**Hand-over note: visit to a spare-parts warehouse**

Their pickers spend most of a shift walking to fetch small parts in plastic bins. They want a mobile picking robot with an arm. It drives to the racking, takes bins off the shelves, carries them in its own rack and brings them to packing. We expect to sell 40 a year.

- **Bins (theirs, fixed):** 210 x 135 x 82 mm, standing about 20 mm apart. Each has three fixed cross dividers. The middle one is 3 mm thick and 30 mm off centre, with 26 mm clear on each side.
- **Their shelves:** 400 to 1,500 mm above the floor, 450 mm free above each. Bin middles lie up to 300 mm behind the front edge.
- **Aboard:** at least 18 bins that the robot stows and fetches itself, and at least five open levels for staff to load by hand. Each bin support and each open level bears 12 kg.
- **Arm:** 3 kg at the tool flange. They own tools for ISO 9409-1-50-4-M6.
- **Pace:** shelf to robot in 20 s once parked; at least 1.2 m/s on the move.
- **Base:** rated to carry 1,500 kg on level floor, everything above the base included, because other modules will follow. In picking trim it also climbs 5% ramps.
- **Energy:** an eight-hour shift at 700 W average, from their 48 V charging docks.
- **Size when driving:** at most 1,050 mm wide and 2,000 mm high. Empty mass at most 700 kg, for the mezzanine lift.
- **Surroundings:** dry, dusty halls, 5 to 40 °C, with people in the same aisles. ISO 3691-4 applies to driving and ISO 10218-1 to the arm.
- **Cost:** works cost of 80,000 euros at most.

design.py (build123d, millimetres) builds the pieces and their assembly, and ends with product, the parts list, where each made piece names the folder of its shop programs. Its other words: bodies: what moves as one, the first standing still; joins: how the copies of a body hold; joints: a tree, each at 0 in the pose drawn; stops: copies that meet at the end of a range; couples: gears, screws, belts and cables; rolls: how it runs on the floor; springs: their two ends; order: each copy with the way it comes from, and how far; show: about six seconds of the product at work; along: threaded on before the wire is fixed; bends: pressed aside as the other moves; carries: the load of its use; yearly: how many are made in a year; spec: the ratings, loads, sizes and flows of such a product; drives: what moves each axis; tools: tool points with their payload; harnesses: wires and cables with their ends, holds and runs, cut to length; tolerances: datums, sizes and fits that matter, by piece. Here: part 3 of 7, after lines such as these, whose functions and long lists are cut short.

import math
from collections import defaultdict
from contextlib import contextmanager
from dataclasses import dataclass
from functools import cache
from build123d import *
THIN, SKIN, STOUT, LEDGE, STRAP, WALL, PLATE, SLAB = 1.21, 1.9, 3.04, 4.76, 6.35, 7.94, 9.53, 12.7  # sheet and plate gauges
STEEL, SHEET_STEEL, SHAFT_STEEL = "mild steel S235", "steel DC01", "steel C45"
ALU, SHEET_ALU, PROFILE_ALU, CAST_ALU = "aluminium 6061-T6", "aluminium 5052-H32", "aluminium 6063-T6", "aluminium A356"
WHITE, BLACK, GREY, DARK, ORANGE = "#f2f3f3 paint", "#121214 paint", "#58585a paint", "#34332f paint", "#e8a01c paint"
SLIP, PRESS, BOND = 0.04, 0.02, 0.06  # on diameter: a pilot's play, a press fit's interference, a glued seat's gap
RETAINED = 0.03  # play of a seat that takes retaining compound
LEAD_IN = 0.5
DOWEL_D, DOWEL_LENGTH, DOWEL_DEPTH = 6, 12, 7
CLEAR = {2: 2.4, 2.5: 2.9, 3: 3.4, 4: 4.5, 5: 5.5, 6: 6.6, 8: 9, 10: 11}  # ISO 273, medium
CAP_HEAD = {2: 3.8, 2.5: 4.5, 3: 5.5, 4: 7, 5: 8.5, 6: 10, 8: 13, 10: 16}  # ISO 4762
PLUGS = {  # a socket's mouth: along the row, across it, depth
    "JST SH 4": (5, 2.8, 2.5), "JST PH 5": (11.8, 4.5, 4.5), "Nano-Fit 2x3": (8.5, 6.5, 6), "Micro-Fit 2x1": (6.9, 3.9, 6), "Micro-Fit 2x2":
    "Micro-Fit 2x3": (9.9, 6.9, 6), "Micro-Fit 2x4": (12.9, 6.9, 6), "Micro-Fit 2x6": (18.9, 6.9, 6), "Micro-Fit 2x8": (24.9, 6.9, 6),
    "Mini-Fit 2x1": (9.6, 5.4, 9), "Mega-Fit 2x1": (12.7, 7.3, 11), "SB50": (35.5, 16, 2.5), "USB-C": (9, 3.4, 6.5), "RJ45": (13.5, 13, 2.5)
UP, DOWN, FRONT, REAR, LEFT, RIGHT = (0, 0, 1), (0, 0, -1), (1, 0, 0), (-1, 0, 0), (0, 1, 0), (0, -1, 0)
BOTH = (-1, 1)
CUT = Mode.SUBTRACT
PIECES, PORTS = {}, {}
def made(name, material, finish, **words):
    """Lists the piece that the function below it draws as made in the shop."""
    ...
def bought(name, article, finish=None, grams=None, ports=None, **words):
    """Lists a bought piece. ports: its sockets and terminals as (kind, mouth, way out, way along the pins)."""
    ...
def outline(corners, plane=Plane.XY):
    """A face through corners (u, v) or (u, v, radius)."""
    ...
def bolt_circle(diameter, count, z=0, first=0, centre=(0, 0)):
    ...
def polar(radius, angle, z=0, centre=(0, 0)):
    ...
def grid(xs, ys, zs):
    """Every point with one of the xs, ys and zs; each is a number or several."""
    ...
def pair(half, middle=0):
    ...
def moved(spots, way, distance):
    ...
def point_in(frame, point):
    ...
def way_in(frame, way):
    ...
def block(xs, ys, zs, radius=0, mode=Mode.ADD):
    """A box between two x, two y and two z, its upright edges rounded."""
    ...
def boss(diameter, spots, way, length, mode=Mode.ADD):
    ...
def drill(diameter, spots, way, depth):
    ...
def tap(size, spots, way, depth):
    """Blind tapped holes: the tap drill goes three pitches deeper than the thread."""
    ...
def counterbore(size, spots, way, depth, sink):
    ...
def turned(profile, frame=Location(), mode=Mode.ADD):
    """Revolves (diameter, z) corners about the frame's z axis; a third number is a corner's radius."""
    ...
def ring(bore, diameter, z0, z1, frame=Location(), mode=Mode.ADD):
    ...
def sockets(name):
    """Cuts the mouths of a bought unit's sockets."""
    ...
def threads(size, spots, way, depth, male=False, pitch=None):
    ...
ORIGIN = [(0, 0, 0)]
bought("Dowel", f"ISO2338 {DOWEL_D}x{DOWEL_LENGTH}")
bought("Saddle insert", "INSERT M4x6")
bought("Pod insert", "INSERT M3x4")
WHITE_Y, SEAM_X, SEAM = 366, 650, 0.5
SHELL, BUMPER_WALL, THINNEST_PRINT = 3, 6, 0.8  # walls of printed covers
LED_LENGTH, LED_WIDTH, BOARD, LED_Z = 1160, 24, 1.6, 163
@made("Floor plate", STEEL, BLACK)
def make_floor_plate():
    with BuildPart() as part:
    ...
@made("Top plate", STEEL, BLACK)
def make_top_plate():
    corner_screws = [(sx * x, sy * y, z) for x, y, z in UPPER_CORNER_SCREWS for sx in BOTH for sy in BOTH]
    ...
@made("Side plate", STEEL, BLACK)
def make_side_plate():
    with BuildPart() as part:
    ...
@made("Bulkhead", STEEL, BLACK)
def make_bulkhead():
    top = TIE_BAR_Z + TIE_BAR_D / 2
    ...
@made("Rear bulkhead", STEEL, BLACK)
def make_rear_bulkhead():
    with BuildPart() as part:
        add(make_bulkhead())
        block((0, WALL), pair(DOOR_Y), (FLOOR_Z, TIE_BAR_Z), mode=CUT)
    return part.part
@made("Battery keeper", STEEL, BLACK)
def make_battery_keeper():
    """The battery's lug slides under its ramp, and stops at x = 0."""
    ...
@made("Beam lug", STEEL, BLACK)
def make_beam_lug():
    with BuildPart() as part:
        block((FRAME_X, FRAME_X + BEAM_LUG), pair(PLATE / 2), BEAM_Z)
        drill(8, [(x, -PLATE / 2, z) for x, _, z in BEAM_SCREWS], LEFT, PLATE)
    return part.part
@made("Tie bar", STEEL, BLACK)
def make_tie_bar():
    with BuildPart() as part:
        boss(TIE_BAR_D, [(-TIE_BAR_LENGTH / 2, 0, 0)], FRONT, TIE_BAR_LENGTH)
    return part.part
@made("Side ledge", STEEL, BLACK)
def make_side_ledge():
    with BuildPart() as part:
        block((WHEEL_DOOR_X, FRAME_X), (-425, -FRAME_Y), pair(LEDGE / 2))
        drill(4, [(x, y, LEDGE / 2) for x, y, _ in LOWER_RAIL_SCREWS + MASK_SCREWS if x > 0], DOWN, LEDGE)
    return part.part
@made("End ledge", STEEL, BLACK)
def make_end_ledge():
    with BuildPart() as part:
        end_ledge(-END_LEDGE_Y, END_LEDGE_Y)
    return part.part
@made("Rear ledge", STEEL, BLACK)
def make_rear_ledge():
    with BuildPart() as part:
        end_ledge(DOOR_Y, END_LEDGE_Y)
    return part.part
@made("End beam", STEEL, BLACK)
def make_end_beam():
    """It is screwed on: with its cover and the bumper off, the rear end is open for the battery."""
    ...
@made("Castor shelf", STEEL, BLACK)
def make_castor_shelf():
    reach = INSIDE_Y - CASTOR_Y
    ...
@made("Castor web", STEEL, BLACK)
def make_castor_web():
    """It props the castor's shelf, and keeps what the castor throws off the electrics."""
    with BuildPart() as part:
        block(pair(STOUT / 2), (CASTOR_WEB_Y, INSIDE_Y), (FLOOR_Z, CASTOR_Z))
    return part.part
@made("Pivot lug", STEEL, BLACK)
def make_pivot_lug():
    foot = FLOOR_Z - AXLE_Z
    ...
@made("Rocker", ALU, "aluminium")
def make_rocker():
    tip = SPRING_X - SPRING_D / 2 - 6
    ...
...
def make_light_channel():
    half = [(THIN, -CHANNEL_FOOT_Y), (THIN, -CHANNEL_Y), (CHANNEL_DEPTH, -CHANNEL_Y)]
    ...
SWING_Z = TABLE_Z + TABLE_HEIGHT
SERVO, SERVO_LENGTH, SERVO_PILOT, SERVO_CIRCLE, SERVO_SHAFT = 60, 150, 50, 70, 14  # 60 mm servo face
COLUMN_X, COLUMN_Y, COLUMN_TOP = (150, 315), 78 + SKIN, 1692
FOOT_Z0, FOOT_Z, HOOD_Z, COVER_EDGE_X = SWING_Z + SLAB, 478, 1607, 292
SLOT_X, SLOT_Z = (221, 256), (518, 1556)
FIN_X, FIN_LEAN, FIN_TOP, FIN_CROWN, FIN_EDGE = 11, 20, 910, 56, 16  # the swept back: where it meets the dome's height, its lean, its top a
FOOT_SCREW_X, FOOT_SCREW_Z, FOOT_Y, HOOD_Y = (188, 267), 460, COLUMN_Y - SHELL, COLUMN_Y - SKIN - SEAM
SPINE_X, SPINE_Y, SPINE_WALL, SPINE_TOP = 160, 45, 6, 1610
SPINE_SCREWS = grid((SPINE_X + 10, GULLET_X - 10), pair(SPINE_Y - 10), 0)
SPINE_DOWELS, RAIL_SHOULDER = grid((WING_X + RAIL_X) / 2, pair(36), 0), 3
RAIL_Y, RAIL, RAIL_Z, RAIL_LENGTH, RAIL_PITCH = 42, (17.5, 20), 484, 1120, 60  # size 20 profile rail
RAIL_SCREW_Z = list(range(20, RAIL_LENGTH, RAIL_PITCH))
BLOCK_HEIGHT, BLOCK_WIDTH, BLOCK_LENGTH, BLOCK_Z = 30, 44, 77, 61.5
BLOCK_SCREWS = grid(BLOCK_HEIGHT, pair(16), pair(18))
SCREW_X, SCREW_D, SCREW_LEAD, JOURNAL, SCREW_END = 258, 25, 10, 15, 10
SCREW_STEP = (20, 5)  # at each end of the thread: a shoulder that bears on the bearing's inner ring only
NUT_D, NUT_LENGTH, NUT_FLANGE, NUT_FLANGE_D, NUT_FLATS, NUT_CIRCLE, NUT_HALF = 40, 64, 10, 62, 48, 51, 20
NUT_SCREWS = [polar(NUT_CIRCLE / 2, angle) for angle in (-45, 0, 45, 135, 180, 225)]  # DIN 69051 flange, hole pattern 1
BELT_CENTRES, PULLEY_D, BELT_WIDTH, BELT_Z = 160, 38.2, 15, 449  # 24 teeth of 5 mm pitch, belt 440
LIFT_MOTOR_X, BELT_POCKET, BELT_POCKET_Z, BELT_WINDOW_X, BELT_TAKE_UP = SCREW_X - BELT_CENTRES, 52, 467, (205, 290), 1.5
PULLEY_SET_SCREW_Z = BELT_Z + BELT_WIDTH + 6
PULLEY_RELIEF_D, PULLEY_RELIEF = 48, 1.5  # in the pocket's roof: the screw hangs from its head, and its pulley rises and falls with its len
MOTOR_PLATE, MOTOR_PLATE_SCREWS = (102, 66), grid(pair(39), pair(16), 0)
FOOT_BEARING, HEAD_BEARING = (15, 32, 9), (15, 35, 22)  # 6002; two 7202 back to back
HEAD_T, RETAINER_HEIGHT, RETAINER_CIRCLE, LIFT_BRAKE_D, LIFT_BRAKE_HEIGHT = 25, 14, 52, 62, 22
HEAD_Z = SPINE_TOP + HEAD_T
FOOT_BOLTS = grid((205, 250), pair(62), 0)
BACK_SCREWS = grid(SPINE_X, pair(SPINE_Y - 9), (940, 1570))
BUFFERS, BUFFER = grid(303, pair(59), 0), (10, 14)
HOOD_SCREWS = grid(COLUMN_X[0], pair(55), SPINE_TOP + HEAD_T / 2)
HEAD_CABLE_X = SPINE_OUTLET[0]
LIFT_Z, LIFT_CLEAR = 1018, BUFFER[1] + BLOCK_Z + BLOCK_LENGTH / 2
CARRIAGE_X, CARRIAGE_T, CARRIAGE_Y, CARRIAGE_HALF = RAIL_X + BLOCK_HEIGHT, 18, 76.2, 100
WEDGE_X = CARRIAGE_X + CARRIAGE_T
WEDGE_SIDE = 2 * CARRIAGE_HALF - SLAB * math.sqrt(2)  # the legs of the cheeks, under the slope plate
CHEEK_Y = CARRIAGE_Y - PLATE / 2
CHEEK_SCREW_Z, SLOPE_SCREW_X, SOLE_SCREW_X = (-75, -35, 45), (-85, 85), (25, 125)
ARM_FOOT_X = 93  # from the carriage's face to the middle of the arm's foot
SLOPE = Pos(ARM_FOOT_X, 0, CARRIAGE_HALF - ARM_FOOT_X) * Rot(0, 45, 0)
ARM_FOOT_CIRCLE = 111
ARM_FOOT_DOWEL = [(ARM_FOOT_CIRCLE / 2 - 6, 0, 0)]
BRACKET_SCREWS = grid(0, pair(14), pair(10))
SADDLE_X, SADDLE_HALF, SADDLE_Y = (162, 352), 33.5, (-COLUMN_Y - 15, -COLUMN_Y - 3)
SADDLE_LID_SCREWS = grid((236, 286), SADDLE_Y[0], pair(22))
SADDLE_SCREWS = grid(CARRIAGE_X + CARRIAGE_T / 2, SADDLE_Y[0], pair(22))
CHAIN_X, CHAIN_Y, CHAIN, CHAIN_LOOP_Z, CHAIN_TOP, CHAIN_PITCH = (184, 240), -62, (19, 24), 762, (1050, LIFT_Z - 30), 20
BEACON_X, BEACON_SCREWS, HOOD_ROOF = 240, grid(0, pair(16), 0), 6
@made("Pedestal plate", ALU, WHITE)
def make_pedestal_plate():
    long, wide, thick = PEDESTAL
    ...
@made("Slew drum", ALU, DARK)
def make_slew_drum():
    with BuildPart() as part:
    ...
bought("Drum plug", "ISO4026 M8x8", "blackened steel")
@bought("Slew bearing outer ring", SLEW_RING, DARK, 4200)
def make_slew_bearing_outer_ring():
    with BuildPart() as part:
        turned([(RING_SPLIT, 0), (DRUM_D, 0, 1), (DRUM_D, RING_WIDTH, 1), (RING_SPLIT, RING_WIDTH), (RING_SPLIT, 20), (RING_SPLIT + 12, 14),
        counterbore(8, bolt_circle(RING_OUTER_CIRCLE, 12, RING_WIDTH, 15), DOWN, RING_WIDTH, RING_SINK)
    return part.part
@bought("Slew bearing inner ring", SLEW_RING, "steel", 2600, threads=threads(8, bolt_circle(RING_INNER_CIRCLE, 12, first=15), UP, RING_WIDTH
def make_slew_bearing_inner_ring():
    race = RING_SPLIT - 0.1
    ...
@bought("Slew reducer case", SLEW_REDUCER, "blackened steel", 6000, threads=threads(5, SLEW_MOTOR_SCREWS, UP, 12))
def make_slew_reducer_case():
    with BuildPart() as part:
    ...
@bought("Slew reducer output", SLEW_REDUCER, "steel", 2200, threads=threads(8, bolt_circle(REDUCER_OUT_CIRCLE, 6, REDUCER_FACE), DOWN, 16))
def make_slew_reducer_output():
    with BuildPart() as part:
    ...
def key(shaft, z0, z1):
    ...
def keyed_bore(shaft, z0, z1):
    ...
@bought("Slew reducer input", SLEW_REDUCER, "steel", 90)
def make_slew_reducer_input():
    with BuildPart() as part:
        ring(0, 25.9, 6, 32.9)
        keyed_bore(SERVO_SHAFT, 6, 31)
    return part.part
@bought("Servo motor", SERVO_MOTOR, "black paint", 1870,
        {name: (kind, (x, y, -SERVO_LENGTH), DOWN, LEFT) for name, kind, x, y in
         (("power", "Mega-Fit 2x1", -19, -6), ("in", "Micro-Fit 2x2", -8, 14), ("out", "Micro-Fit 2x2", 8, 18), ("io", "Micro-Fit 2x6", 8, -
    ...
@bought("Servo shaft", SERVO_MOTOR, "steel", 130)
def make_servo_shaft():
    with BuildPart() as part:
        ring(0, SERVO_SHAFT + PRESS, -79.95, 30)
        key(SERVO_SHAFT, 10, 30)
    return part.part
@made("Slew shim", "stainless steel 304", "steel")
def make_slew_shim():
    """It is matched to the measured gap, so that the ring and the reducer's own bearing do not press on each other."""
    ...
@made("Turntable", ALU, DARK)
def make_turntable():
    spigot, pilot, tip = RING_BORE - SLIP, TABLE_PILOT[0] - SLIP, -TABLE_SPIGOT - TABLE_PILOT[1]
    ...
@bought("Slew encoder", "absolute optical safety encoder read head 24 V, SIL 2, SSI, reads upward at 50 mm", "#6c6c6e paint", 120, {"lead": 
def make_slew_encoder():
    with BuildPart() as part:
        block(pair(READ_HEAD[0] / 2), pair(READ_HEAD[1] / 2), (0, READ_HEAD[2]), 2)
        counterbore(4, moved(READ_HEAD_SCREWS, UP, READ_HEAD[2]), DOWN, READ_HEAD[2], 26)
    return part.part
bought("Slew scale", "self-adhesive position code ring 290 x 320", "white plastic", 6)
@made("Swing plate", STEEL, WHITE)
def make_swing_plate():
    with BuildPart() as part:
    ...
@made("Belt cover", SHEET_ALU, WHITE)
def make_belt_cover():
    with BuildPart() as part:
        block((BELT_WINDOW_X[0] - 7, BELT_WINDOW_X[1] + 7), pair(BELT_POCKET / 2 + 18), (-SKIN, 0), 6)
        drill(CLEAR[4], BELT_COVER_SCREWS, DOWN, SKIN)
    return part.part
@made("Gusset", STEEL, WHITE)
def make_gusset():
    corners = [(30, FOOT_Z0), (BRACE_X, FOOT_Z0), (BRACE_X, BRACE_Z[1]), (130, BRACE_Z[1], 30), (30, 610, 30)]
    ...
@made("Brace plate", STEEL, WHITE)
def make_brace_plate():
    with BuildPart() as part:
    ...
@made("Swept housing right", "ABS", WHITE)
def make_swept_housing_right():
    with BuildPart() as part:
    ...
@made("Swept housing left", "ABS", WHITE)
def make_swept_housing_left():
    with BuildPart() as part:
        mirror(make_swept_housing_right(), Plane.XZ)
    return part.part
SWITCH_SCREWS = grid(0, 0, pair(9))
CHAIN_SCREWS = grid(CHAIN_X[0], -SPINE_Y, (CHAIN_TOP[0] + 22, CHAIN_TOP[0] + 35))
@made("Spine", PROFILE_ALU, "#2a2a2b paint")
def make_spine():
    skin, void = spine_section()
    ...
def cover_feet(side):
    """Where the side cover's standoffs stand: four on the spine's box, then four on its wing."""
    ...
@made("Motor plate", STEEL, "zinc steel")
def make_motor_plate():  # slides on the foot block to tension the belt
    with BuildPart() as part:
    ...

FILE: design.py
@made("Foot block", ALU, "#2a2a2b paint")
def make_foot_block():
    x0, x1, x2, neck = LIFT_MOTOR_X - MOTOR_PLATE[0] / 2, COLUMN_X[0] + 4, COLUMN_X[1] - SHELL - 1, 34
    half = [(x0, neck, 8), (x1, neck, 10), (x1, FOOT_Y - 0.2, 3), (x2, FOOT_Y - 0.2, 8)]
    with BuildPart() as part:
        extrude(outline(half + [(x, -y, r) for x, y, r in half[::-1]], Plane.XY.offset(FOOT_Z0)), FOOT_Z - FOOT_Z0)
        with BuildSketch(Plane.XY.offset(FOOT_Z0)):
            SlotCenterPoint((SCREW_X - BELT_CENTRES / 2, 0), (SCREW_X, 0), BELT_POCKET)
        extrude(amount=BELT_POCKET_Z - FOOT_Z0, mode=CUT)
        drill(PULLEY_RELIEF_D, [(SCREW_X, 0, BELT_POCKET_Z)], UP, PULLEY_RELIEF)
        drill(SERVO_PILOT, [(LIFT_MOTOR_X, 0, FOOT_Z)], DOWN, FOOT_Z - BELT_POCKET_Z)
        drill(FOOT_BEARING[1], [(SCREW_X, 0, FOOT_Z)], DOWN, FOOT_Z - BELT_POCKET_Z)  # H7: the bearing floats as the spine warms
        chamfer([e for e in part.edges().group_by(Axis.Z)[-1] if e.is_closed], LEAD_IN)
        tap(6, moved(MOTOR_PLATE_SCREWS, (LIFT_MOTOR_X, 0, FOOT_Z), 1), DOWN, FOOT_Z - BELT_POCKET_Z)
        counterbore(8, moved(SPINE_SCREWS, UP, FOOT_Z0), UP, FOOT_Z - FOOT_Z0, 9)
        counterbore(8, moved(FOOT_BOLTS, UP, FOOT_Z), DOWN, FOOT_Z - FOOT_Z0, 10)
        drill(DOWEL_D, moved(SPINE_DOWELS, UP, FOOT_Z), DOWN, FOOT_Z - FOOT_Z0)
        drill(CLEAR[6], [(LIFT_MOTOR_X, -neck, PULLEY_SET_SCREW_Z)], LEFT, neck)  # a key's way to the motor pulley's set screws
        tap(4, moved(BUFFERS, UP, FOOT_Z), DOWN, 8)
        for side in BOTH:
            tap(4, grid(FOOT_SCREW_X, side * (FOOT_Y - 0.2), FOOT_SCREW_Z), (0, -side, 0), 8)
    return part.part


@made("Head plate", ALU, "#2a2a2b paint")
def make_head_plate():
    with BuildPart() as part:
        block((SPINE_X, COLUMN_X[1] - SHELL - 1), pair(HOOD_Y - SHELL - 1), (SPINE_TOP, HEAD_Z), 8)
        drill(HEAD_BEARING[1], [(SCREW_X, 0, HEAD_Z)], DOWN, HEAD_BEARING[2])
        chamfer([e for e in part.edges().group_by(Axis.Z)[-1] if e.is_closed], LEAD_IN)
        drill(HEAD_BEARING[1] - 6, [(SCREW_X, 0, HEAD_Z)], DOWN, HEAD_T)
        drill(CLEAR[8], moved(SPINE_SCREWS, UP, HEAD_Z), DOWN, HEAD_T)
        block(pair(9, HEAD_CABLE_X), (SPINE_Y + 3, FOOT_Y + 10), (SPINE_TOP, HEAD_Z), 8.5, CUT)
        tap(4, bolt_circle(RETAINER_CIRCLE, 4, HEAD_Z, 45, (SCREW_X, 0)), DOWN, 10)
        drill(DOWEL_D, moved(SPINE_DOWELS, UP, SPINE_TOP), UP, HEAD_T)
        tap(4, moved(BUFFERS, UP, SPINE_TOP), UP, 8)
        tap(4, moved(HOOD_SCREWS, FRONT, SPINE_X - COLUMN_X[0]), FRONT, 8)
    return part.part


@made("Bearing retainer", ALU, "aluminium")
def make_bearing_retainer():
    with BuildPart() as part:
        ring(HEAD_BEARING[1] - 5, LIFT_BRAKE_D, 0, RETAINER_HEIGHT)
        chamfer(part.edges().filter_by(GeomType.CIRCLE), LEAD_IN)
        drill(CLEAR[4], bolt_circle(RETAINER_CIRCLE, 4, 0, 45), UP, RETAINER_HEIGHT)
    return part.part


@bought("Guide rail", "profile guide rail size 20, 1120 long", "#77787a paint", 2480)
def make_guide_rail():
    high, half = RAIL[0], RAIL[1] / 2
    side = [(0, half), (6, half), (9, half - 2.5), (12, half), (high, half)]
    with BuildPart() as part:
        extrude(outline(side + [(x, -y) for x, y in side[::-1]]), RAIL_LENGTH)
        counterbore(5, grid(high, 0, RAIL_SCREW_Z), REAR, high, 8.5)
    return part.part


@bought("Guide block", "ball guide block size 20, narrow", "#77787a paint", 300, threads=threads(5, BLOCK_SCREWS, REAR, 8))
def make_guide_block():
    half = RAIL[1] / 2 + 0.04
    side = [(BLOCK_HEIGHT, BLOCK_WIDTH / 2), (4.6, BLOCK_WIDTH / 2), (4.6, half), (6, half), (9, half - 2.5), (12, half), (RAIL[0] + 0.04, half)]
    with BuildPart() as part:
        extrude(outline(side + [(x, -y) for x, y in side[::-1]], Plane.XY.offset(-BLOCK_LENGTH / 2)), BLOCK_LENGTH)
        drill(5, BLOCK_SCREWS, REAR, 8)
    return part.part


BALL_SCREW = f"ball screw {SCREW_D} x {SCREW_LEAD} with flanged nut, ends machined and keyed"
SCREW_SHOULDER_Z, LOCKNUT = HEAD_Z - HEAD_BEARING[2], 8


@bought("Ball screw", BALL_SCREW, "#3a3a3b paint", 4100, threads=threads(JOURNAL, [(0, 0, HEAD_Z)], UP, LOCKNUT + 2, True, 1))
def make_ball_screw():
    top = HEAD_Z + RETAINER_HEIGHT + LIFT_BRAKE_HEIGHT - 4
    with BuildPart() as part:
        ring(0, SCREW_END + PRESS, BELT_Z - 1, top)
        ring(0, JOURNAL, BELT_Z + BELT_WIDTH + 2, HEAD_Z + LOCKNUT + 2)
        ring(0, SCREW_STEP[0], FOOT_Z, SCREW_SHOULDER_Z)
        ring(0, SCREW_D, FOOT_Z + SCREW_STEP[1], SCREW_SHOULDER_Z - SCREW_STEP[1])
        key(SCREW_END, BELT_Z, BELT_Z + BELT_WIDTH)
        key(SCREW_END, top - 14, top)
    return part.part


@bought("Ball nut", BALL_SCREW, "steel", 410)
def make_ball_nut():
    with BuildPart() as part:
        ring(SCREW_D + 0.1, NUT_FLANGE_D, -NUT_FLANGE, 0)
        block(pair(NUT_FLANGE_D), pair(NUT_FLATS / 2), (-NUT_FLANGE, 0), mode=Mode.INTERSECT)
        ring(SCREW_D + 0.1, NUT_D - SLIP, 0, NUT_LENGTH - NUT_FLANGE)
        drill(CLEAR[6], NUT_SCREWS, DOWN, NUT_FLANGE)
    return part.part


@made("Nut bracket", ALU, "#2a2a2b paint")
def make_nut_bracket():
    reach = CARRIAGE_X - SCREW_X
    half = [(-NUT_FLANGE_D / 2, NUT_FLATS / 2, 4), (reach, NUT_FLATS / 2, 1)]
    with BuildPart() as part:
        extrude(outline(half + [(x, -y, r) for x, y, r in half[::-1]], Plane.XY.offset(-NUT_HALF)), 2 * NUT_HALF)
        drill(NUT_D, [(0, 0, -NUT_HALF)], UP, 2 * NUT_HALF)
        chamfer([e for e in part.edges().group_by(Axis.Z)[0] if e.is_closed], LEAD_IN)
        tap(6, moved(NUT_SCREWS, DOWN, NUT_HALF), UP, 11)
        tap(6, moved(BRACKET_SCREWS, FRONT, reach), REAR, 12)
    return part.part


for ring_name in ("inner", "outer"):
    bought(f"Foot bearing {ring_name} ring", "BEARING 6002")
    bought(f"Head bearing {ring_name} ring", "paired angular contact bearings 7202 DB, 15 x 35 x 22", "steel", 45)
bought("Screw locknut", "precision locknut M15 x 1", "blackened steel", 18, threads=threads(JOURNAL, ORIGIN, UP, LOCKNUT, pitch=1))
LIFT_BRAKE = "spring-applied brake 24 V 11 W, 2.5 N m"


@bought("Lift brake", LIFT_BRAKE, "blackened steel", 380, {"lead": ("lead", (-LIFT_BRAKE_D / 2, 0, 16), REAR, LEFT)})
def make_lift_brake():
    with BuildPart() as part:
        ring(20, LIFT_BRAKE_D, 0, LIFT_BRAKE_HEIGHT)
        ring(0, 44, 3, 8, mode=CUT)
        drill(CLEAR[4], bolt_circle(RETAINER_CIRCLE, 4, 0, 45), UP, LIFT_BRAKE_HEIGHT)
    return part.part


@bought("Lift brake disc", LIFT_BRAKE, "steel", 50)
def make_lift_brake_disc():
    with BuildPart() as part:
        turned([(0, 3.2), (43, 3.2), (43, 7.8), (19, 7.8), (19, 17), (0, 17)])
        keyed_bore(SCREW_END, 3, 17)
    return part.part


bought("Motor pulley", "toothed pulley 24-5M-15, bore 14 keyed, one flange, hub with set screws", "aluminium", 60)
bought("Screw pulley", "toothed pulley 24-5M-15, bore 10 keyed, one flange, with set screws", "aluminium", 55)


def make_pulley(bore, flange_z, hub=0):
    with BuildPart() as part:
        ring(0, PULLEY_D, -1, BELT_WIDTH + 1)
        drill(3, bolt_circle(PULLEY_D - 1, 24, -1), UP, BELT_WIDTH + 2)
        ring(0, PULLEY_D + 6, flange_z, flange_z + 1.5)
        ring(0, 2 * bore, 0, BELT_WIDTH + 1 + hub)
        keyed_bore(bore, -2, BELT_WIDTH + 2 + hub)
    return part.part


@bought("Lift belt", "toothed belt HTD 440-5M-15", "black rubber", 25, material="rubber")
def make_lift_belt():
    with BuildPart() as part:
        with BuildSketch():
            SlotCenterToCenter(BELT_CENTRES, PULLEY_D + 3.6)
            SlotCenterToCenter(BELT_CENTRES, PULLEY_D, mode=CUT)
        extrude(amount=BELT_WIDTH)
    return part.part


@bought("Lift buffer", "rubber buffer 10 x 14 with M4 stud", "black rubber", 4, threads=threads(4, ORIGIN, DOWN, 7, True))
def make_lift_buffer():
    with BuildPart() as part:
        turned([(0, -7), (4, -7), (4, 0), (BUFFER[0], 0), (*BUFFER, 2), (0, BUFFER[1])])
    return part.part


@bought("Limit switch", "inductive limit switch 24 V, two-wire", "black plastic", 15, {"lead": ("lead", (-8, 4, 0), REAR, UP)})
def make_limit_switch():
    with BuildPart() as part:
        block((-8, 9), (0, 8), pair(14))
        drill(CLEAR[3], SWITCH_SCREWS, LEFT, 8)
    return part.part


def side_cover():
    (x0, x1), foot, top = COLUMN_X, FOOT_Z + 1.5, COLUMN_TOP - 1
    corners = [(SPINE_X, foot), (COVER_EDGE_X, foot), (COVER_EDGE_X, HOOD_Z, 2), (x1, HOOD_Z), (x1, top, 2), (x0, top, 2), (x0, FIN_TOP - FIN_EDGE / 2), (SPINE_X, FIN_TOP - FIN_EDGE / 2, 1)]
    extrude(outline(corners, Plane.XZ.offset(-SKIN / 2)), SKIN)
    drill(CLEAR[4], [(x, -SKIN / 2, z) for x, _, z in cover_feet(1)], LEFT, SKIN)


@made("Column cover left", SHEET_ALU, WHITE)
def make_column_cover_left():
    with BuildPart() as part:
        side_cover()
    return part.part


@made("Column cover right", SHEET_ALU, WHITE)
def make_column_cover_right():
    slot = [(SLOT_X[0], SLOT_Z[0], 8), (SLOT_X[1], SLOT_Z[0], 8), (SLOT_X[1], SLOT_Z[1], 8), (SLOT_X[0], SLOT_Z[1], 8)]
    with BuildPart() as part:
        side_cover()
        extrude(outline(slot, Plane.XZ.offset(-SKIN)), 2 * SKIN, mode=CUT)
    return part.part


BACK_STANDOFF = 8


@made("Column back cover", SHEET_ALU, WHITE)
def make_column_back_cover():
    with BuildPart() as part:
        block((SPINE_X - BACK_STANDOFF - SKIN, SPINE_X - BACK_STANDOFF), pair(COLUMN_Y - SKIN - 0.3), (FIN_TOP + SEAM, HOOD_Z - SEAM))
        drill(CLEAR[4], BACK_SCREWS, REAR, BACK_STANDOFF + SKIN)
    return part.part


@made("Column hood", "PA12", WHITE)
def make_column_hood():
    with BuildPart() as part:
        block(COLUMN_X, pair(HOOD_Y), (HOOD_Z, COLUMN_TOP), 2)
        fillet(part.edges().group_by(Axis.Z)[-1], 1)
        block((COLUMN_X[0] + SHELL, COLUMN_X[1] - SHELL), pair(HOOD_Y - SHELL), (HOOD_Z, COLUMN_TOP - HOOD_ROOF), 2, CUT)
        boss(12, HOOD_SCREWS, FRONT, SPINE_X - COLUMN_X[0])
        drill(CLEAR[4], HOOD_SCREWS, FRONT, SPINE_X - COLUMN_X[0])
        drill(CLEAR[4], moved(BEACON_SCREWS, (BEACON_X, 0, COLUMN_TOP), 1), DOWN, HOOD_ROOF)
        drill(12, [(BEACON_X - 15, 0, COLUMN_TOP)], DOWN, HOOD_ROOF)
    return part.part


@bought("Beacon", "signal beacon 24 V 2 W, smoked dome", "#141414 plastic", 110, {"lead": ("lead", (-15, 0, 0), DOWN, LEFT)},
        threads=threads(4, BEACON_SCREWS, UP, 9))
def make_beacon():
    with BuildPart() as part:
        turned([(0, 0), (52, 0), (52, 30), (50, 31), (49, 76, 20), (0, 76)])
        drill(4, BEACON_SCREWS, UP, 9)
    return part.part


@made("Foot cover", "PA12", WHITE)
def make_foot_cover():
    def plan(inset, z):
        half = [(SPINE_X, COLUMN_Y - inset, 0), (COLUMN_X[1] - inset, COLUMN_Y - inset, 10 - inset), (COLUMN_X[1] - inset, 50 - inset / 2, 10 + inset),
                (COLUMN_X[1] + 17 - inset, 30 - inset / 2, 30 - inset)]
        return outline(half + [(x, -y, r) for x, y, r in half[::-1]], Plane.XY.offset(z))
    with BuildPart() as part:
        extrude(plan(0, SWING_Z), FOOT_Z - SWING_Z)
        extrude(plan(SHELL, SWING_Z), FOOT_Z - SWING_Z - SHELL, mode=CUT)
        block((COLUMN_X[0] - 10, COLUMN_X[1] - SHELL), pair(FOOT_Y), (SWING_Z, FOOT_Z), 7, CUT)
        drill(CLEAR[4], grid(FOOT_SCREW_X, -COLUMN_Y, FOOT_SCREW_Z), LEFT, 2 * COLUMN_Y)
    return part.part


# ------------------------------------------------------------------ carriage and inclined bracket; z from the carriage's middle
def block_bolts(x):
    return [(x, y + dy, z + dz) for _, y, z in grid(0, pair(RAIL_Y), pair(BLOCK_Z)) for _, dy, dz in BLOCK_SCREWS]


@made("Carriage plate", ALU, "#77787a paint")
def make_carriage_plate():
    with BuildPart() as part:
        block((0, CARRIAGE_T), pair(CARRIAGE_Y), pair(CARRIAGE_HALF))
        fillet(part.edges().filter_by(Axis.X), 1)
        counterbore(5, block_bolts(CARRIAGE_T), REAR, CARRIAGE_T, 8)
        counterbore(6, moved(BRACKET_SCREWS, FRONT, CARRIAGE_T), REAR, CARRIAGE_T, 8)
        counterbore(4, grid(0, pair(CHEEK_Y), CHEEK_SCREW_Z), FRONT, CARRIAGE_T, 8)
        tap(5, [(x - CARRIAGE_X, -CARRIAGE_Y, z) for x, _, z in SADDLE_SCREWS], LEFT, 10)
    return part.part


def slope_screws(y):
    return [point_in(SLOPE, spot) for spot in grid(SLOPE_SCREW_X, y, -SLAB)]


def cheek(notch):
    """A side of the bracket; its sharp corners end in lands of 1."""
    z0, z1 = -CARRIAGE_HALF, WEDGE_SIDE - CARRIAGE_HALF
    corners = [(0, z0), (WEDGE_SIDE - 1, z0), (WEDGE_SIDE - 1, z0 + 1), (1, z1 - 1), (0, z1 - 1), *notch]
    extrude(outline(corners, Plane.XZ.offset(-PLATE / 2)), PLATE)
    tap(4, grid(0, 0, CHEEK_SCREW_Z), FRONT, 11)
    tap(4, slope_screws(0), way_in(SLOPE, DOWN), 10)
    tap(4, grid(SOLE_SCREW_X, 0, z0), UP, 8)


@made("Bracket cheek left", ALU, WHITE)
def make_bracket_cheek_left():
    with BuildPart() as part:
        cheek([])
    return part.part


@made("Bracket cheek right", ALU, WHITE)
def make_bracket_cheek_right():
    with BuildPart() as part:
        cheek([(0, 12), (18, 12, 5), (18, -12, 5), (0, -12)])  # the cable's way in
    return part.part


SLOPE_ENDS = (-ARM_FOOT_X * math.sqrt(2), (2 * CARRIAGE_HALF - ARM_FOOT_X) * math.sqrt(2))
SLOPE_BORE = 60


@made("Slope plate", ALU, WHITE)
def make_slope_plate():
    top, tip = SLOPE_ENDS
    with BuildPart() as part:
        extrude(outline([(top, 0), (top + SLAB, -SLAB), (tip - SLAB, -SLAB), (tip, 0)], Plane.XZ.offset(-CARRIAGE_Y)), 2 * CARRIAGE_Y)
        drill(SLOPE_BORE, ORIGIN, DOWN, SLAB)
        chamfer([e for e in part.edges().group_by(Axis.Z)[-1] if e.is_closed], LEAD_IN)
        drill(8, bolt_circle(ARM_FOOT_CIRCLE, 4, 0, 45), DOWN, SLAB)
        drill(DOWEL_D, ARM_FOOT_DOWEL, DOWN, SLAB)
        counterbore(4, grid(SLOPE_SCREW_X, pair(CHEEK_Y), 0), DOWN, SLAB, 5)
    return part.part


@made("Bracket sole", SHEET_ALU, WHITE)
def make_bracket_sole():
    with BuildPart() as part:
        block((0, 2 * CARRIAGE_HALF), pair(CARRIAGE_Y), (-SKIN, 0), 1)
        drill(CLEAR[4], grid(SOLE_SCREW_X, pair(CHEEK_Y), 0), DOWN, SKIN)
    return part.part


CHAIN_WALL, CHAIN_COLLAR, CHAIN_BUNDLE = 1.5, 2, 3


def strain_relief(x, z):
    """A slit collar on a bridge; the wires are pressed in one by one."""
    block(pair(3, x), pair(CHAIN[1] / 2, CHAIN_Y), (z, z + CHAIN_WALL))
    boss(CHAIN_BUNDLE + 2 * CHAIN_WALL - 0.2, [(x, CHAIN_Y, z)], UP, 6)
    drill(CHAIN_BUNDLE, [(x, CHAIN_Y, z)], UP, 6)
    block((x, x + 3), pair(0.6, CHAIN_Y), (z, z + 6), mode=CUT)


@made("Saddle", "PA12", BLACK)
def make_saddle():
    """Carries the chain's moving end through the column's slot, and hides the cable on its way to the bracket."""
    outer, inner = SADDLE_Y
    x, low = CHAIN_X[1], CHAIN_TOP[1] - LIFT_Z
    with BuildPart() as part:
        block(SADDLE_X, SADDLE_Y, pair(SADDLE_HALF))
        fillet(part.edges().filter_by(Axis.Y), 3)
        block((CARRIAGE_X + 1, SADDLE_X[1]), (inner, -CARRIAGE_Y), pair(SADDLE_HALF - 3))
        block((SLOT_X[0] + 3, SLOT_X[1] - 1.5), (inner, CHAIN_Y + CHAIN[1] / 2), (low - 8, 16))
        for grown, depth in ((0.2, 8), (CHAIN_COLLAR + 0.2, CHAIN_WALL + 0.2)):  # a T-slot for the collar on the chain's end
            block(pair(CHAIN[0] / 2 + grown, x), pair(CHAIN[1] / 2 + 0.2, CHAIN_Y), (low - depth, low), mode=CUT)
        block((x - 8, SADDLE_X[1] - 2), (outer, inner - 2), pair(12), mode=CUT)
        block((WEDGE_X - 6, SADDLE_X[1] - 2), (outer, -CARRIAGE_Y), pair(12), mode=CUT)
        block((x - 8, x + 11), (outer, CHAIN_Y + 9), (-16, 12), mode=CUT)
        block(pair(7, x), pair(9, CHAIN_Y), (low, 0), mode=CUT)
        strain_relief(x, low)
        block((SADDLE_X[0] + SHELL, SLOT_X[0]), (outer, inner - SHELL), pair(SADDLE_HALF - SHELL), mode=CUT)
        counterbore(5, SADDLE_SCREWS, LEFT, -CARRIAGE_Y - outer, 6)
        drill(5, SADDLE_LID_SCREWS, LEFT, 8)
    return part.part


@made("Saddle lid", SHEET_ALU, BLACK)
def make_saddle_lid():
    with BuildPart() as part:
        block(SADDLE_X, (SADDLE_Y[0] - SKIN, SADDLE_Y[0]), pair(SADDLE_HALF))
        fillet(part.edges().filter_by(Axis.Y), 3)
        drill(CLEAR[4], SADDLE_LID_SCREWS, RIGHT, SKIN)
    return part.part


@bought("Energy chain", "one-piece energy chain with living hinges, 16 x 21 inside, bend radius 28, pitch 20", "#5c5c5e plastic", 80, material="PP", flexible=True)
def make_energy_chain():
    (x0, x1), (thick, wide) = CHAIN_X, CHAIN
    radius = (x1 - x0) / 2

    def loop(half, width):
        low = CHAIN_LOOP_Z - radius
        corners = [(x0 - half, CHAIN_TOP[0]), (x0 - half, low - half, radius + half), (x1 + half, low - half, radius + half), (x1 + half, CHAIN_TOP[1]),
                   (x1 - half, CHAIN_TOP[1]), (x1 - half, low + half, radius - half), (x0 + half, low + half, radius - half), (x0 + half, CHAIN_TOP[0])]
        return Solid.extrude(outline(corners, Plane.XZ.offset(-CHAIN_Y - width / 2)), (0, -width, 0))
    with BuildPart() as part:
        add(loop(thick / 2, wide))
        block(pair(thick / 2 + CHAIN_COLLAR, x1), pair(wide / 2, CHAIN_Y), (CHAIN_TOP[1] - CHAIN_WALL, CHAIN_TOP[1]))
        add(loop(thick / 2 - CHAIN_WALL, wide - 2 * CHAIN_WALL), mode=CUT)
        block(pair(thick / 2, x0), (CHAIN_Y + wide / 2, -SPINE_Y), (CHAIN_TOP[0] - 15, CHAIN_TOP[0] + 42))
        strain_relief(x0, CHAIN_TOP[0])
        for x, top in zip(CHAIN_X, CHAIN_TOP):  # the gaps between the links
            drill(2, grid(x - thick / 2, CHAIN_Y - wide / 2, range(CHAIN_LOOP_Z, top - 16, CHAIN_PITCH)), FRONT, thick)
        drill(CLEAR[4], CHAIN_SCREWS, RIGHT, 6)
    return part.part


# ================================================================== ARM
# A link's z runs along it from its own axis, y across the arm's plane. A drive's z runs from its seat toward its output.
FOOT_HEIGHT, SHOULDER_HEIGHT, UPPER_ARM, ELBOW_LEG, FOREARM, WRIST_LEG, FLANGE_LENGTH = 46, 160, 300, 88, 248, 71, 44
POSE = {"J1": -6, "J2": 11.8, "J3": 65, "J4": 5, "J5": 58.5, "J6": -71}
SHOULDER_Y, ELBOW_Y, WRIST_Y, WRIST_SUNK = 45, 39, 31, 9  # half of each barrel; the wrist's drive sits deep in its barrel
JOINT_GAP, CAST_WALL, CAST_STOCK, SEAT_LENGTH = 1, 4, 1.5, 11
ARM_RATIO, FOOT_NECK, FOOT_D, FOOT_FLANGE = 100, 94, 128, 9


@dataclass(frozen=True)
class Size:
    """One size of joint drive, named after its strain wave gear. All but the barrel is"""
    name: int
    barrel: float
    flange: tuple  # diameter, thickness on the can, thickness on the gear
    bolts: tuple  # circle, count, thread, length
    gear: tuple  # diameter, length
    out_bolts: tuple  # circle, count, thread, length
    web: float
    can: float
    stator: tuple  # outside, bore, length
    bearing: tuple  # number, bore, outside, width
    cable_bore: float
    brake: tuple  # length, N m, thread, screw length
    plug: str
    grams: tuple  # gear, stator, rotor, brake

    rating: tuple  # of the gear, N m: rated, average limit, repeated peak
    bundle: float  # the sleeved bus that passes through it

    hub_bore = property(lambda s: s.flange[0] + 0.6)
    cup = property(lambda s: round(2.54 * s.name) + 1)  # the size is the pitch diameter in tenths of an inch
    cup_depth = property(lambda s: round(3 + 0.55 * s.name))
    out_z = property(lambda s: s.flange[1] + s.gear[1])
    shaft = property(lambda s: s.bearing[1])
    pilot = property(lambda s: s.cable_bore + 7)
    plate_z = property(lambda s: s.flange[1] - s.bearing[3])
    stator_z = property(lambda s: s.plate_z - 1 - s.stator[2])
    wall_z = property(lambda s: s.stator_z - 2)
    can_z = property(lambda s: s.wall_z - s.bearing[3] - 2.5)
    brake_z = property(lambda s: s.can_z - s.brake[0])
    board_z = property(lambda s: s.brake_z - 5.5)
    slim = property(lambda s: s.can - s.stator[0] < 4)  # its can is bored straight, and the bearing plate's collar sits on the can's face
    pin = property(lambda s: s.bolts[2])  # a dowel in the gear's case clocks the drive in its seat, one in its output clocks the next link
    rim = property(lambda s: min(s.can / 2 - 4.2, (s.stator[0] - s.brake[2]) / 2))  # radius of the rear screws and leads

    def seat_screws(self, z):
        return bolt_circle(*self.bolts[:2], z, 180 / self.bolts[1])

    def out_screws(self, z):
        return bolt_circle(*self.out_bolts[:2], z)

    def seat_pin(self, z):
        return [polar(self.bolts[0] / 2, 180, z)]

    def out_pin(self, z):
        return [polar(self.out_bolts[0] / 2, 180 / self.out_bolts[1], z)]

    def rear_screws(self, z):
        return [polar(self.rim, angle, z) for angle in (48, 132, 255)]


# The gears are stock flat strain wave units, Harmonic Drive CSD-25, -20 and -14-100-2UH: 85 x 37, 70 x 30 and 55 x 25
LARGE = Size(25, 92, (85, 3, 15), (79, 10, 3, 25), (73, 37), (42, 6, 5, 12), 6, 66, (60, 37, 24), (6805, 25, 37, 7), 19, (12, 1.2, 3, 25), "Nano-Fit 2x3",
             (1200, 260, 70, 210), (47, 75, 110), 3.3)
MEDIUM = Size(20, 76, (70, 3, 15), (64, 6, 3, 25), (58, 30), (34, 6, 4, 10), 5, 56, (50, 31, 18), (6804, 20, 32, 7), 14, (11, 0.6, 2.5, 25), "Nano-Fit 2x3",
              (650, 140, 40, 140), (28, 34, 57), 3.3)
SMALL = Size(14, 60, (55, 3, 10), (49, 6, 3, 20), (42.5, 25), (25, 6, 3, 8), 4, 41, (38, 24, 12), (6802, 15, 24, 5), 9, (9, 0.2, 2, 20), "JST PH 5",
             (350, 55, 15, 60), (5.4, 7.7, 19), 2.9)
SIZES = (LARGE, MEDIUM, SMALL)
STATOR_LEAD_ANGLE, BRAKE_LEAD_ANGLE, BRAKE_NOTCH = 90, 215, 6
PIN_PROUD, PIN_PLAY, BUSH_GRIP = 3, 0.1, (4, 8)

@dataclass(frozen=True)
class Cap:
    """A joint's round cap, and the mouth of the casting that it closes."""
    diameter: float
    height: float
    mouth: float
    screw: float
    angle: float

    def screws(self, z):
        return bolt_circle(self.mouth + 3 * self.screw, 2, z, self.angle)


CAPS = {"Shoulder cap": Cap(90, 12, 72, 3, 0), "Elbow cap": Cap(74, 10, 58, 3, 0), "Wrist cap": Cap(59, 7, 43, 2.5, 0),
        "Upper arm root cap": Cap(80, 3, 59, 3, -5), "Upper arm end cap": Cap(61, 3, 44, 3, -5), "Forearm cap": Cap(50, 2.5, 33, 2.5, 25)}
HUB_DEPTH = {LARGE: 73, MEDIUM: 61, SMALL: 48}  # from the drive's seat to the hub's cap
CAP_SPIGOT, CAP_FLOOR = 2, 1.5
HATCH_D, HATCH_LIP = 42, 1.5  # lets a straight driver reach the J4 screws
ELBOW_HATCH_SCREWS = grid(0, pair(HATCH_D / 2 + 3.5), -MEDIUM.barrel / 2 - HATCH_LIP)
# Sections along a link: z, y from, y to, half of the width
UPPER_ARM_ROWS = [(0, -114, -52, 41), (60, -113, -51, 41), (140, -107, -50, 38), (240, -99, -44, 35), (UPPER_ARM, -96, -44, 34)]
FOREARM_ROWS = [(0, -38, 38, 38), (25, -38, 38, 38), (52, -38, 38, 38), (70, -42, 27, 34), (100, -55, -3, 30), (122, -65, -26, 27), (136, -67, -34, 26),
                (200, -69, -35, 22), (FOREARM, -69, -36, 22)]
BAND_WIDTH = 7
TIE_NOTCH = 11  # in the mouth under the forearm's cap, to reach the cable tie
OUTLET, OUTLET_COVER, OUTLET_Y, OUTLET_Z = (42, 26), (30, 18), -66, 17
OUTLET_SCREWS = grid(pair(10), OUTLET_Y, OUTLET_Z)
OUTLET_SPOT, OUTLET_SPOT_DEPTH = 6.5, 14  # spot faces under the outlet
TOOL_D, TOOL_CIRCLE, TOOL_RECESS, TOOL_RECESS_DEPTH, TOOL_PIN = 63, 50, 31.5, 12, 6  # ISO 9409-1-50-4-M6
TOOL_BOARD, TOOL_BOARD_Z = (30.5, 1), 36.2  # on the recess's floor, over the hub's screws; 6 stay free for a tool's spigot
TOOL_BOARD_SCREWS, TOOL_PAD_R, TOOL_LEAD_ANGLE = bolt_circle(SMALL.out_bolts[0], 2, TOOL_BOARD_Z, 150), 13, 200
LIGHT_RING_Z, LIGHT_RING_BORE = 13, 59
WRIST_LED, WRIST_LED_ANGLE, WRIST_LED_HOLE, WRIST_LED_R = (0.6, 4), 90, 2.8, 29.2  # the strip behind the light ring: thickness and width; where its leads leave
WIRE_GROOVE = (12, 4.763, 6)  # length, width, depth
FITTING_Z, FITTING_D, FITTING_ANGLES, FITTING_LEAD_R = 23, 9, {"Teach button": 291, "Tool socket": 249}, 26.5
WIRE_GROOVES = [[polar(radius - back, angle)[:2] for back in (0, WIRE_GROOVE[0])]
                for radius, angle in (*((FITTING_LEAD_R, angle) for angle in FITTING_ANGLES.values()), (WRIST_LED_R - WRIST_LED_HOLE / 2, WRIST_LED_ANGLE))]


def across(y, z=0):
    """The frame of a drive that lies across the arm, its output toward -y."""
    return Pos(0, -y, z) * Rot(90, 0, 0)


def spots_in(frame, spots):
    return [point_in(frame, spot) for spot in spots]


# ------------------------------------------------------------------ joint drives
def make_motor_can(s):
    (flange, thick, _), can, stator, race = s.flange, s.can - SLIP, s.stator[0] + BOND, s.bearing[2]
    seat = stator if s.slim else s.stator[0] + 2
    shoulder = [] if s.slim else [(seat, s.plate_z), (stator, s.plate_z)]
    with BuildPart() as part:
        turned([(race - 4, s.can_z), (can - 2 * LEAD_IN, s.can_z), (can, s.can_z + LEAD_IN), (can, 0), (flange, 0), (flange, thick),
                (seat + 2 * LEAD_IN, thick), (seat, thick - LEAD_IN), *shoulder, (stator, s.stator_z),
                (stator - 1, s.stator_z), (stator - 1, s.wall_z), (race + 0.6, s.wall_z), (race, s.wall_z - 0.3), (race, s.can_z + 1.3), (race - 4, s.can_z + 1.3)])
        drill(CLEAR[s.bolts[2]], s.seat_screws(0), UP, thick)
        drill(s.pin + PIN_PLAY, s.seat_pin(0), UP, thick)
        drill(s.brake[2], s.rear_screws(s.can_z), UP, s.stator_z - s.can_z)
        drill(4.2, [polar(s.rim - 0.4 * (s.can - s.stator[0] - 3), STATOR_LEAD_ANGLE, s.can_z)], UP, s.stator_z - s.can_z)
    return part.part


def make_bearing_plate(s):
    outside, top, race = s.stator[0] + 2 - RETAINED, s.flange[1] + 1.5, s.bearing[2]
    body = s.stator[0] + BOND - RETAINED if s.slim else outside
    collar = [(body, s.flange[1]), (outside, s.flange[1])] if s.slim else []
    with BuildPart() as part:
        turned([(race + 0.6, s.plate_z), (body - 2 * LEAD_IN, s.plate_z), (body, s.plate_z + LEAD_IN), *collar, (outside, top - 0.3), (outside - 0.6, top),
                (race - 4, top), (race - 4, s.flange[1]), (race, s.flange[1]), (race, s.plate_z + 0.3)])
    return part.part


WAVE_Z = (3, 10)  # the wave generator, from the gear's seat
DISC_Z = (-8, -0.5)  # the brake disc's hub, from the can's end
SHAFT_FLAT = 0.5


def shaft_flat(s, zs, mode=Mode.ADD):
    """The flat that carries the rotor's torque: cut from the shaft, left standing in a hub."""
    block((s.shaft / 2 - SHAFT_FLAT, s.shaft / 2), pair(math.sqrt(s.shaft * SHAFT_FLAT)), zs, mode=mode)


def make_rotor_shaft(s):
    z0, z1, bore = s.brake_z - 2, s.flange[1] + WAVE_Z[1], s.cable_bore + 3
    with BuildPart() as part:
        turned([(bore, z0), (s.shaft - 0.8, z0), (s.shaft, z0 + 0.4), (s.shaft, s.wall_z), (s.shaft + 2.5, s.wall_z), (s.shaft + 2.5, s.plate_z),
                (s.shaft, s.plate_z), (s.shaft, z1 - 0.4), (s.shaft - 0.8, z1), (bore, z1)])
        shaft_flat(s, (z0, s.can_z + DISC_Z[1]), CUT)
        shaft_flat(s, (s.flange[1] + WAVE_Z[0], z1), CUT)
    return part.part


def make_cable_tube(s):
    z0, z1, outside = s.board_z + 1, s.out_z + 3, s.cable_bore + 2
    with BuildPart() as part:
        turned([(s.cable_bore, z0), (outside - 0.6, z0), (outside, z0 + 0.3), (outside, s.out_z - 3), (s.pilot, s.out_z - 3), (s.pilot, z1 - LEAD_IN),
                (s.pilot - 2 * LEAD_IN, z1), (s.cable_bore + 3, z1), (s.cable_bore, z1 - 1.5)])
    return part.part


def make_gear_case(s):
    z, (body, _), room = s.flange[1], s.gear, s.cup + 0.2
    with BuildPart() as part:
        turned([(s.stator[0] + 2 + SLIP, z), (s.flange[0], z), (s.flange[0], z + s.flange[2]), (body, z + s.flange[2]), (body, s.out_z - 1), (body - 9, s.out_z - 1),
                (body - 9, s.out_z - 3), (body - 4, s.out_z - 5.5), (body - 9, s.out_z - 8), (room, s.out_z - 8.5), (room, z + 1.7), (s.stator[0] + 2 + SLIP, z + 1.7)])
        drill(CLEAR[s.bolts[2]], s.seat_screws(z), UP, s.flange[2])
        boss(s.pin, s.seat_pin(z), DOWN, z + PIN_PROUD)
    return part.part


def make_gear_output(s):
    z, hub, bore = s.flange[1], s.gear[0] - 9.1, s.cable_bore + 2.2
    with BuildPart() as part:
        turned([(s.cup - 2, z + 2), (s.cup, z + 2), (s.cup, s.out_z - 9), (hub, s.out_z - 9), (hub, s.out_z - 8), (hub + 5, s.out_z - 5.5), (hub, s.out_z - 3), (hub, s.out_z),
                (s.pilot + RETAINED, s.out_z), (s.pilot + RETAINED, s.out_z - 3), (bore, s.out_z - 3), (bore, z + s.cup_depth), (s.cup - 2, z + s.cup_depth)])
        drill(s.out_bolts[2], s.out_screws(s.out_z), DOWN, 7)
        boss(s.pin, s.out_pin(s.out_z), UP, PIN_PROUD)
    return part.part


def make_wave_generator(s):
    with BuildPart() as part:
        ring(s.shaft - PRESS, s.cup - 2.1, *(s.flange[1] + z for z in WAVE_Z))
        shaft_flat(s, [s.flange[1] + z for z in WAVE_Z])
    return part.part


def make_stator(s):
    outside, bore, length = s.stator
    with BuildPart() as part:
        ring(bore, outside, s.stator_z, s.stator_z + length)
        drill(1.2, bolt_circle(bore + 0.6, 18, s.stator_z), UP, length)  # slot openings
    return part.part


def make_rotor(s):
    with BuildPart() as part:
        ring(s.shaft + 2.5 + BOND, s.stator[1] - 1, s.stator_z, s.stator_z + s.stator[2])
    return part.part


def make_brake(s):
    with BuildPart() as part:
        ring(s.shaft + 4, s.can - 1, s.brake_z, s.can_z)
        ring(0, 2 * s.rim - 8, s.can_z - 3.5, s.can_z - 1.5, mode=CUT)
        drill(CLEAR[s.brake[2]], s.rear_screws(s.can_z), DOWN, s.brake[0])
        drill(10, [polar(s.rim + 1.3, STATOR_LEAD_ANGLE, s.can_z)], DOWN, s.brake[0])
        drill(9, [polar(s.rim + 1, BRAKE_LEAD_ANGLE, s.brake_z)], UP, BRAKE_NOTCH - 1)
    return part.part


def make_brake_disc(s):
    with BuildPart() as part:
        ring(s.shaft - PRESS, s.shaft + 3, *(s.can_z + z for z in DISC_Z))
        shaft_flat(s, [s.can_z + z for z in DISC_Z])
        ring(s.shaft + 1, 2 * s.rim - 9, s.can_z - 3.35, s.can_z - 1.65)
    return part.part


def make_motor_encoder_ring(s):
    z = s.brake_z
    with BuildPart() as part:
        turned([(s.shaft + BOND, z - 0.5), (s.shaft + 9, z - 0.5), (s.shaft + 9, z - 4.5), (s.shaft + 3, z - 4.5), (s.shaft + 3, z - 2), (s.shaft + BOND, z - 2)])
    return part.part


def make_output_encoder_ring(s):
    with BuildPart() as part:
        ring(s.cable_bore + 2 + BOND, s.shaft + 2, s.board_z + 1, s.board_z + 3)
    return part.part


def make_joint_driver(s, name):
    top = s.board_z - BOARD
    with BuildPart() as part:
        ring(s.cable_bore + 2, s.can - 1, top, s.board_z)
        boss(CAP_HEAD[s.brake[2]], s.rear_screws(s.board_z), UP, s.brake_z - s.board_z)
        for port in ("bore", "link"):
            kind, mouth, out, row = PORTS[name][port]
            long, high, deep = PLUGS[kind]
            shell = [(u * (long / 2 + 0.6), v * (high / 2 + 0.6)) for u, v in ((-1, -1), (1, -1), (1, 1), (-1, 1))]
            extrude(outline(shell, Plane(mouth, x_dir=row, z_dir=out)), -deep - 0.6)
        block(pair(s.can / 9), pair(s.can / 14, s.rim - 2), (top - 1.5, top))  # power stage
        boss(s.can / 9, [polar(s.rim - 1, 228, top)], DOWN, 3.5)  # bus capacitor
        drill(CLEAR[s.brake[2]], s.rear_screws(top), UP, s.brake_z - top)
        sockets(name)
    return part.part


def make_cable_bush(s):
    """It sits in the driver and grips the bus; its nose keeps the bus off the end of the turning tube."""
    top, seat, nose = s.board_z - BOARD, s.cable_bore + 2 - BOND, s.cable_bore - 1
    with BuildPart() as part:
        turned([(nose - 1, top), (seat, top), (seat, s.board_z), (nose, s.board_z), (nose, s.board_z + BUSH_GRIP[1] + 3), (nose - 1, s.board_z + BUSH_GRIP[1] + 3),
                (s.bundle, s.board_z + BUSH_GRIP[1]), (s.bundle, s.board_z + BUSH_GRIP[0])])
    return part.part


def link_socket(s, plug):
    """A driver's second bus socket."""
    long, high, _ = PLUGS[plug]
    inset, y = (1.5, -2.5) if s is SMALL else (3.5, 1)
    return plug, ((s.can - long) / 2 - inset, y, s.board_z - BOARD - high / 2 - 0.5), RIGHT, FRONT


for s in SIZES:  # frameless motors, brakes and drivers are wound and built to these outlines
    gear = f"strain wave reducer CSD-{s.name}-100-2UH, 100:1, hollow, with crossed roller bearing and seal; rated, average and peak N m: {', '.join(map(str, s.rating))}"
    motor = f"frameless servo motor {s.stator[0]} x {s.stator[2]}, 48 V, 18 slots, 16 poles"
    brake = f"spring-applied brake {s.can - 1} x {s.brake[0]}, 24 V, {s.brake[1]} N m"
    lead_r = s.rim - 0.4 * (s.can - s.stator[0] - 3)
    plug_z, plug_depth = s.board_z - BOARD - PLUGS[s.plug][1] / 2 - 0.5, PLUGS[s.plug][2]
    made(f"Motor can {s.name}", ALU, "aluminium")
    made(f"Bearing plate {s.name}", ALU, "aluminium")
    made(f"Rotor shaft {s.name}", SHAFT_STEEL, "blackened steel")
    made(f"Cable tube {s.name}", ALU, "aluminium")
    bought(f"Gear case {s.name}", gear, "steel", round(0.45 * s.grams[0]))
    bought(f"Gear output {s.name}", gear, "steel", round(0.39 * s.grams[0]), threads=threads(s.out_bolts[2], s.out_screws(s.out_z), DOWN, 7))
    bought(f"Wave generator {s.name}", gear, "steel", round(0.16 * s.grams[0]))
    bought(f"Stator {s.name}", motor, "copper", s.grams[1], {"lead": ("lead", polar(lead_r, STATOR_LEAD_ANGLE, s.stator_z), DOWN, FRONT)})
    bought(f"Rotor {s.name}", motor, "steel", s.grams[2])
    bought(f"Rotor bearing inner ring {s.name}", f"BEARING {s.bearing[0]}")
    bought(f"Rotor bearing outer ring {s.name}", f"BEARING {s.bearing[0]}")
    bought(f"Wave spring {s.name}", f"bearing preload wave washer for a {s.bearing[2]} bore, 2 free, 1.2 fitted", "steel", 1)
    bought(f"Brake {s.name}", brake, "blackened steel", round(0.9 * s.grams[3]),
           {"lead": ("lead", polar(s.rim, BRAKE_LEAD_ANGLE, s.brake_z + BRAKE_NOTCH - 1), DOWN, FRONT)})
    bought(f"Brake disc {s.name}", brake, "steel", round(0.1 * s.grams[3]))
    bought(f"Motor encoder ring {s.name}", f"magnetic encoder ring, bore {s.shaft}", "black plastic", 6)
    bought(f"Output encoder ring {s.name}", f"absolute magnetic encoder ring, bore {s.cable_bore + 2}", "black plastic", 3)
    bought(f"Cable bush {s.name}", f"split strain relief bush for a {s.cable_bore + 2} hole and a {s.bundle} cable", "black plastic", 1, material="PA6")
    bought(f"Joint driver {s.name}", f"round servo driver {s.can - 1} across, 48 V power stage, 24 V logic, brake output that pulls in at 24 V and holds at 12 V by PWM, "
           "CANopen Safety, two encoder sensors",
           "green plastic", round(s.can / 2),
           {"bore": (s.plug, (plug_depth + 2.2 - s.can / 2, 0, plug_z), FRONT, LEFT), "link": link_socket(s, s.plug),
            "motor": ("solder", polar(lead_r, STATOR_LEAD_ANGLE, s.board_z), UP, FRONT), "brake": ("solder", polar(s.rim, BRAKE_LEAD_ANGLE, s.board_z), UP, FRONT)})

bought("Forearm driver", PIECES["Joint driver 20"]["bought"] + ", slow 2 A fuse in its onward supply", "green plastic", PIECES["Joint driver 20"]["grams"],
       {**PORTS["Joint driver 20"], "link": link_socket(MEDIUM, SMALL.plug)})

SLIP_RING, SLIP_RING_Z, SLIP_RING_LENGTH = "capsule slip ring 8.5 x 18 with flange, four ways of 2 A, with leads", SMALL.board_z - BOARD, 18


@bought("Slip ring case", SLIP_RING, "black plastic", 3, {"lead": ("lead", (2, 0, SLIP_RING_Z - 1), DOWN, LEFT)})
def make_slip_ring_case():
    z0, z1 = SLIP_RING_Z, SLIP_RING_Z + SLIP_RING_LENGTH
    with BuildPart() as part:
        turned([(0, z0 - 1), (13, z0 - 1), (13, z0), (8.5, z0), (8.5, z1), (5.1, z1), (5.1, z0), (0, z0)])
    return part.part


@bought("Slip ring rotor", SLIP_RING, "brass", 1, {"lead": ("lead", (0, 0, SLIP_RING_Z + SLIP_RING_LENGTH + 4), UP, LEFT)})
def make_slip_ring_rotor():
    z0, z1, collar = SLIP_RING_Z + 0.05, SLIP_RING_Z + SLIP_RING_LENGTH, SMALL.cable_bore - BOND
    with BuildPart() as part:
        turned([(0, z0), (5, z0), (5, z1 + 0.3), (collar, z1 + 0.3), (collar, z1 + 4), (0, z1 + 4)])
    return part.part


# ------------------------------------------------------------------ cast links
def oval(z, y0, y1, half, fullness):
    """A link's section; fullness 2 is an ellipse. Its two halves meet on the parting plane."""
    sides = []
    for side in BOTH:
        points = []
        for k in range(13):
            cos, sin = math.cos(k * math.pi / 12), math.sin(k * math.pi / 12)
            scale = (abs(cos) ** fullness + abs(sin) ** fullness) ** (-1 / fullness)
            points.append(Vector(side * half * sin * scale * (k < 12), (y0 + y1) / 2 + (y1 - y0) / 2 * cos * scale, z))
        ways = [Vector(way * side * half * math.pi / 12, 0, 0) for way in (1, -1)]
        sides.append(Edge.make_spline(points, ways, parameters=list(range(13)), scale=False))
    return Wire(sides)


def lofted(rows, fullness, wall=0.0, steps=20):
    """A smooth body through the rows, or the room inside it. The sections lie at even steps on curves that never overshoot the rows."""
    rates = [[(v - u) / (b[0] - a[0]) for u, v in zip(a, b)] for a, b in zip(rows, rows[1:])]
    slopes = [rates[0], *([2 * p * q / (p + q) if p * q > 0 else 0 for p, q in zip(a, b)] for a, b in zip(rates, rates[1:])), rates[-1]]
    sections = []
    for z in (rows[-1][0] * i / steps for i in range(steps + 1)):
        k = max(k for k, row in enumerate(rows[:-1]) if row[0] <= z)
        h = rows[k + 1][0] - rows[k][0]
        t = (z - rows[k][0]) / h
        _, y0, y1, half = ((1 + 2 * t) * (1 - t) ** 2 * a + t * (1 - t) ** 2 * h * p + t * t * (3 - 2 * t) * b + t * t * (t - 1) * h * q
                           for a, b, p, q in zip(rows[k], rows[k + 1], slopes[k], slopes[k + 1]))
        _, w0, w1, w2 = (wall * math.hypot(1, p + t * (q - p)) for p, q in zip(slopes[k], slopes[k + 1]))
        sections.append(oval(z, y0 + w0, y1 - w1, half - w2, fullness))
    return Solid.make_loft(sections)


J1_HUB = Pos(0, 0, FOOT_HEIGHT) * Rot(180, 0, 0)  # in the foot
J1_SEAT, J2_SEAT = Pos(0, 0, FOOT_HEIGHT - SHOULDER_HEIGHT) * Rot(180, 0, 0), across(SHOULDER_Y)  # in the shoulder
J3_SEAT, J4_HUB = across(ELBOW_Y) * Rot(0, 0, 180), Pos(0, 0, ELBOW_LEG) * Rot(180, 0, 0)  # in the elbow
J2_HUB, J3_HUB = across(SHOULDER_Y), across(ELBOW_Y, UPPER_ARM)  # in the upper arm
J4_SEAT, J5_HUB = Rot(180, 0, 0), across(WRIST_Y - WRIST_SUNK, FOREARM)  # in the forearm
J5_SEAT, J6_SEAT = across(WRIST_Y - WRIST_SUNK) * Rot(0, 0, 180), Pos(0, 0, WRIST_LEG) * Rot(0, 0, 180)  # in the wrist


def seat_room(s, inside):
    """The cored profile behind a drive's seat, from its face inward."""
    bore = s.can - 2 * CAST_STOCK
    return [(0, 0), (bore, 0), (bore, -SEAT_LENGTH), (inside, -SEAT_LENGTH - 5, 3)]


def barrel_room(s, cap, length, frame):
    inside = s.barrel - 2 * CAST_WALL
    turned(seat_room(s, inside) + [(inside, 11 - length, 3), (cap.mouth, 7 - length), (cap.mouth, -length), (0, -length)], frame)


def keep_barrel_ends(s, half, sunk=0):
    """Keeps a leg's core out of the barrel's seat and out of the ring under its cap."""
    drill(s.barrel - 1, [(0, -half, 0)], LEFT, sunk + 3)
    drill(s.flange[0] if sunk else s.barrel - 1, [(0, -half, 0)], LEFT, sunk + SEAT_LENGTH - 0.5)
    drill(s.barrel - 1, [(0, half, 0)], RIGHT, 6)


def hub_skin(s, cap, frame, sunk=0):
    depth, start = HUB_DEPTH[s], sunk + JOINT_GAP
    turned([(0, start), (s.barrel, start), (s.barrel, depth - 0.16 * s.barrel, 0.4 * s.barrel), (cap.diameter + 1, depth), (0, depth)], frame)


def hub_room(s, cap, frame, sunk=0):
    """The room between a hub's web and its cap, and the pocket for the gear on the web's other side."""
    depth, floor, inside = HUB_DEPTH[s], s.out_z + s.web + CAST_STOCK, s.barrel - 2 * CAST_WALL
    ring(0, s.barrel - 1, 0, floor + 0.5, frame, CUT)
    turned([(0, floor), (inside, floor, 2), (cap.diameter - 5, depth - 5, 2), (cap.mouth, depth - 5), (cap.mouth, depth), (0, depth)], frame)
    gear_pocket(s, frame, sunk)


def gear_pocket(s, frame, sunk=0):
    ring(0, s.hub_bore - 2 * CAST_STOCK, sunk + JOINT_GAP, s.out_z - CAST_STOCK, frame)


def machine_seat(s, frame, sunk=0):
    turned([(0, 0), (s.can + 2 * LEAD_IN, 0), (s.can, -LEAD_IN), (s.can, -SEAT_LENGTH - 3), (0, -SEAT_LENGTH - 3)], frame, CUT)
    if sunk:
        ring(0, s.hub_bore, 0, sunk, frame, CUT)
    tap(s.bolts[2], spots_in(frame, s.seat_screws(0)), way_in(frame, DOWN), 2 * s.bolts[2] + 2)
    drill(s.pin + PIN_PLAY, spots_in(frame, s.seat_pin(0)), way_in(frame, DOWN), PIN_PROUD + 1)


def machine_hub(s, frame, spot_face):
    ring(0, s.hub_bore, 0, s.out_z, frame, CUT)
    hub_web(s, frame)
    ring(0, spot_face, s.out_z + s.web, s.out_z + s.web + 2 * CAST_STOCK, frame, CUT)
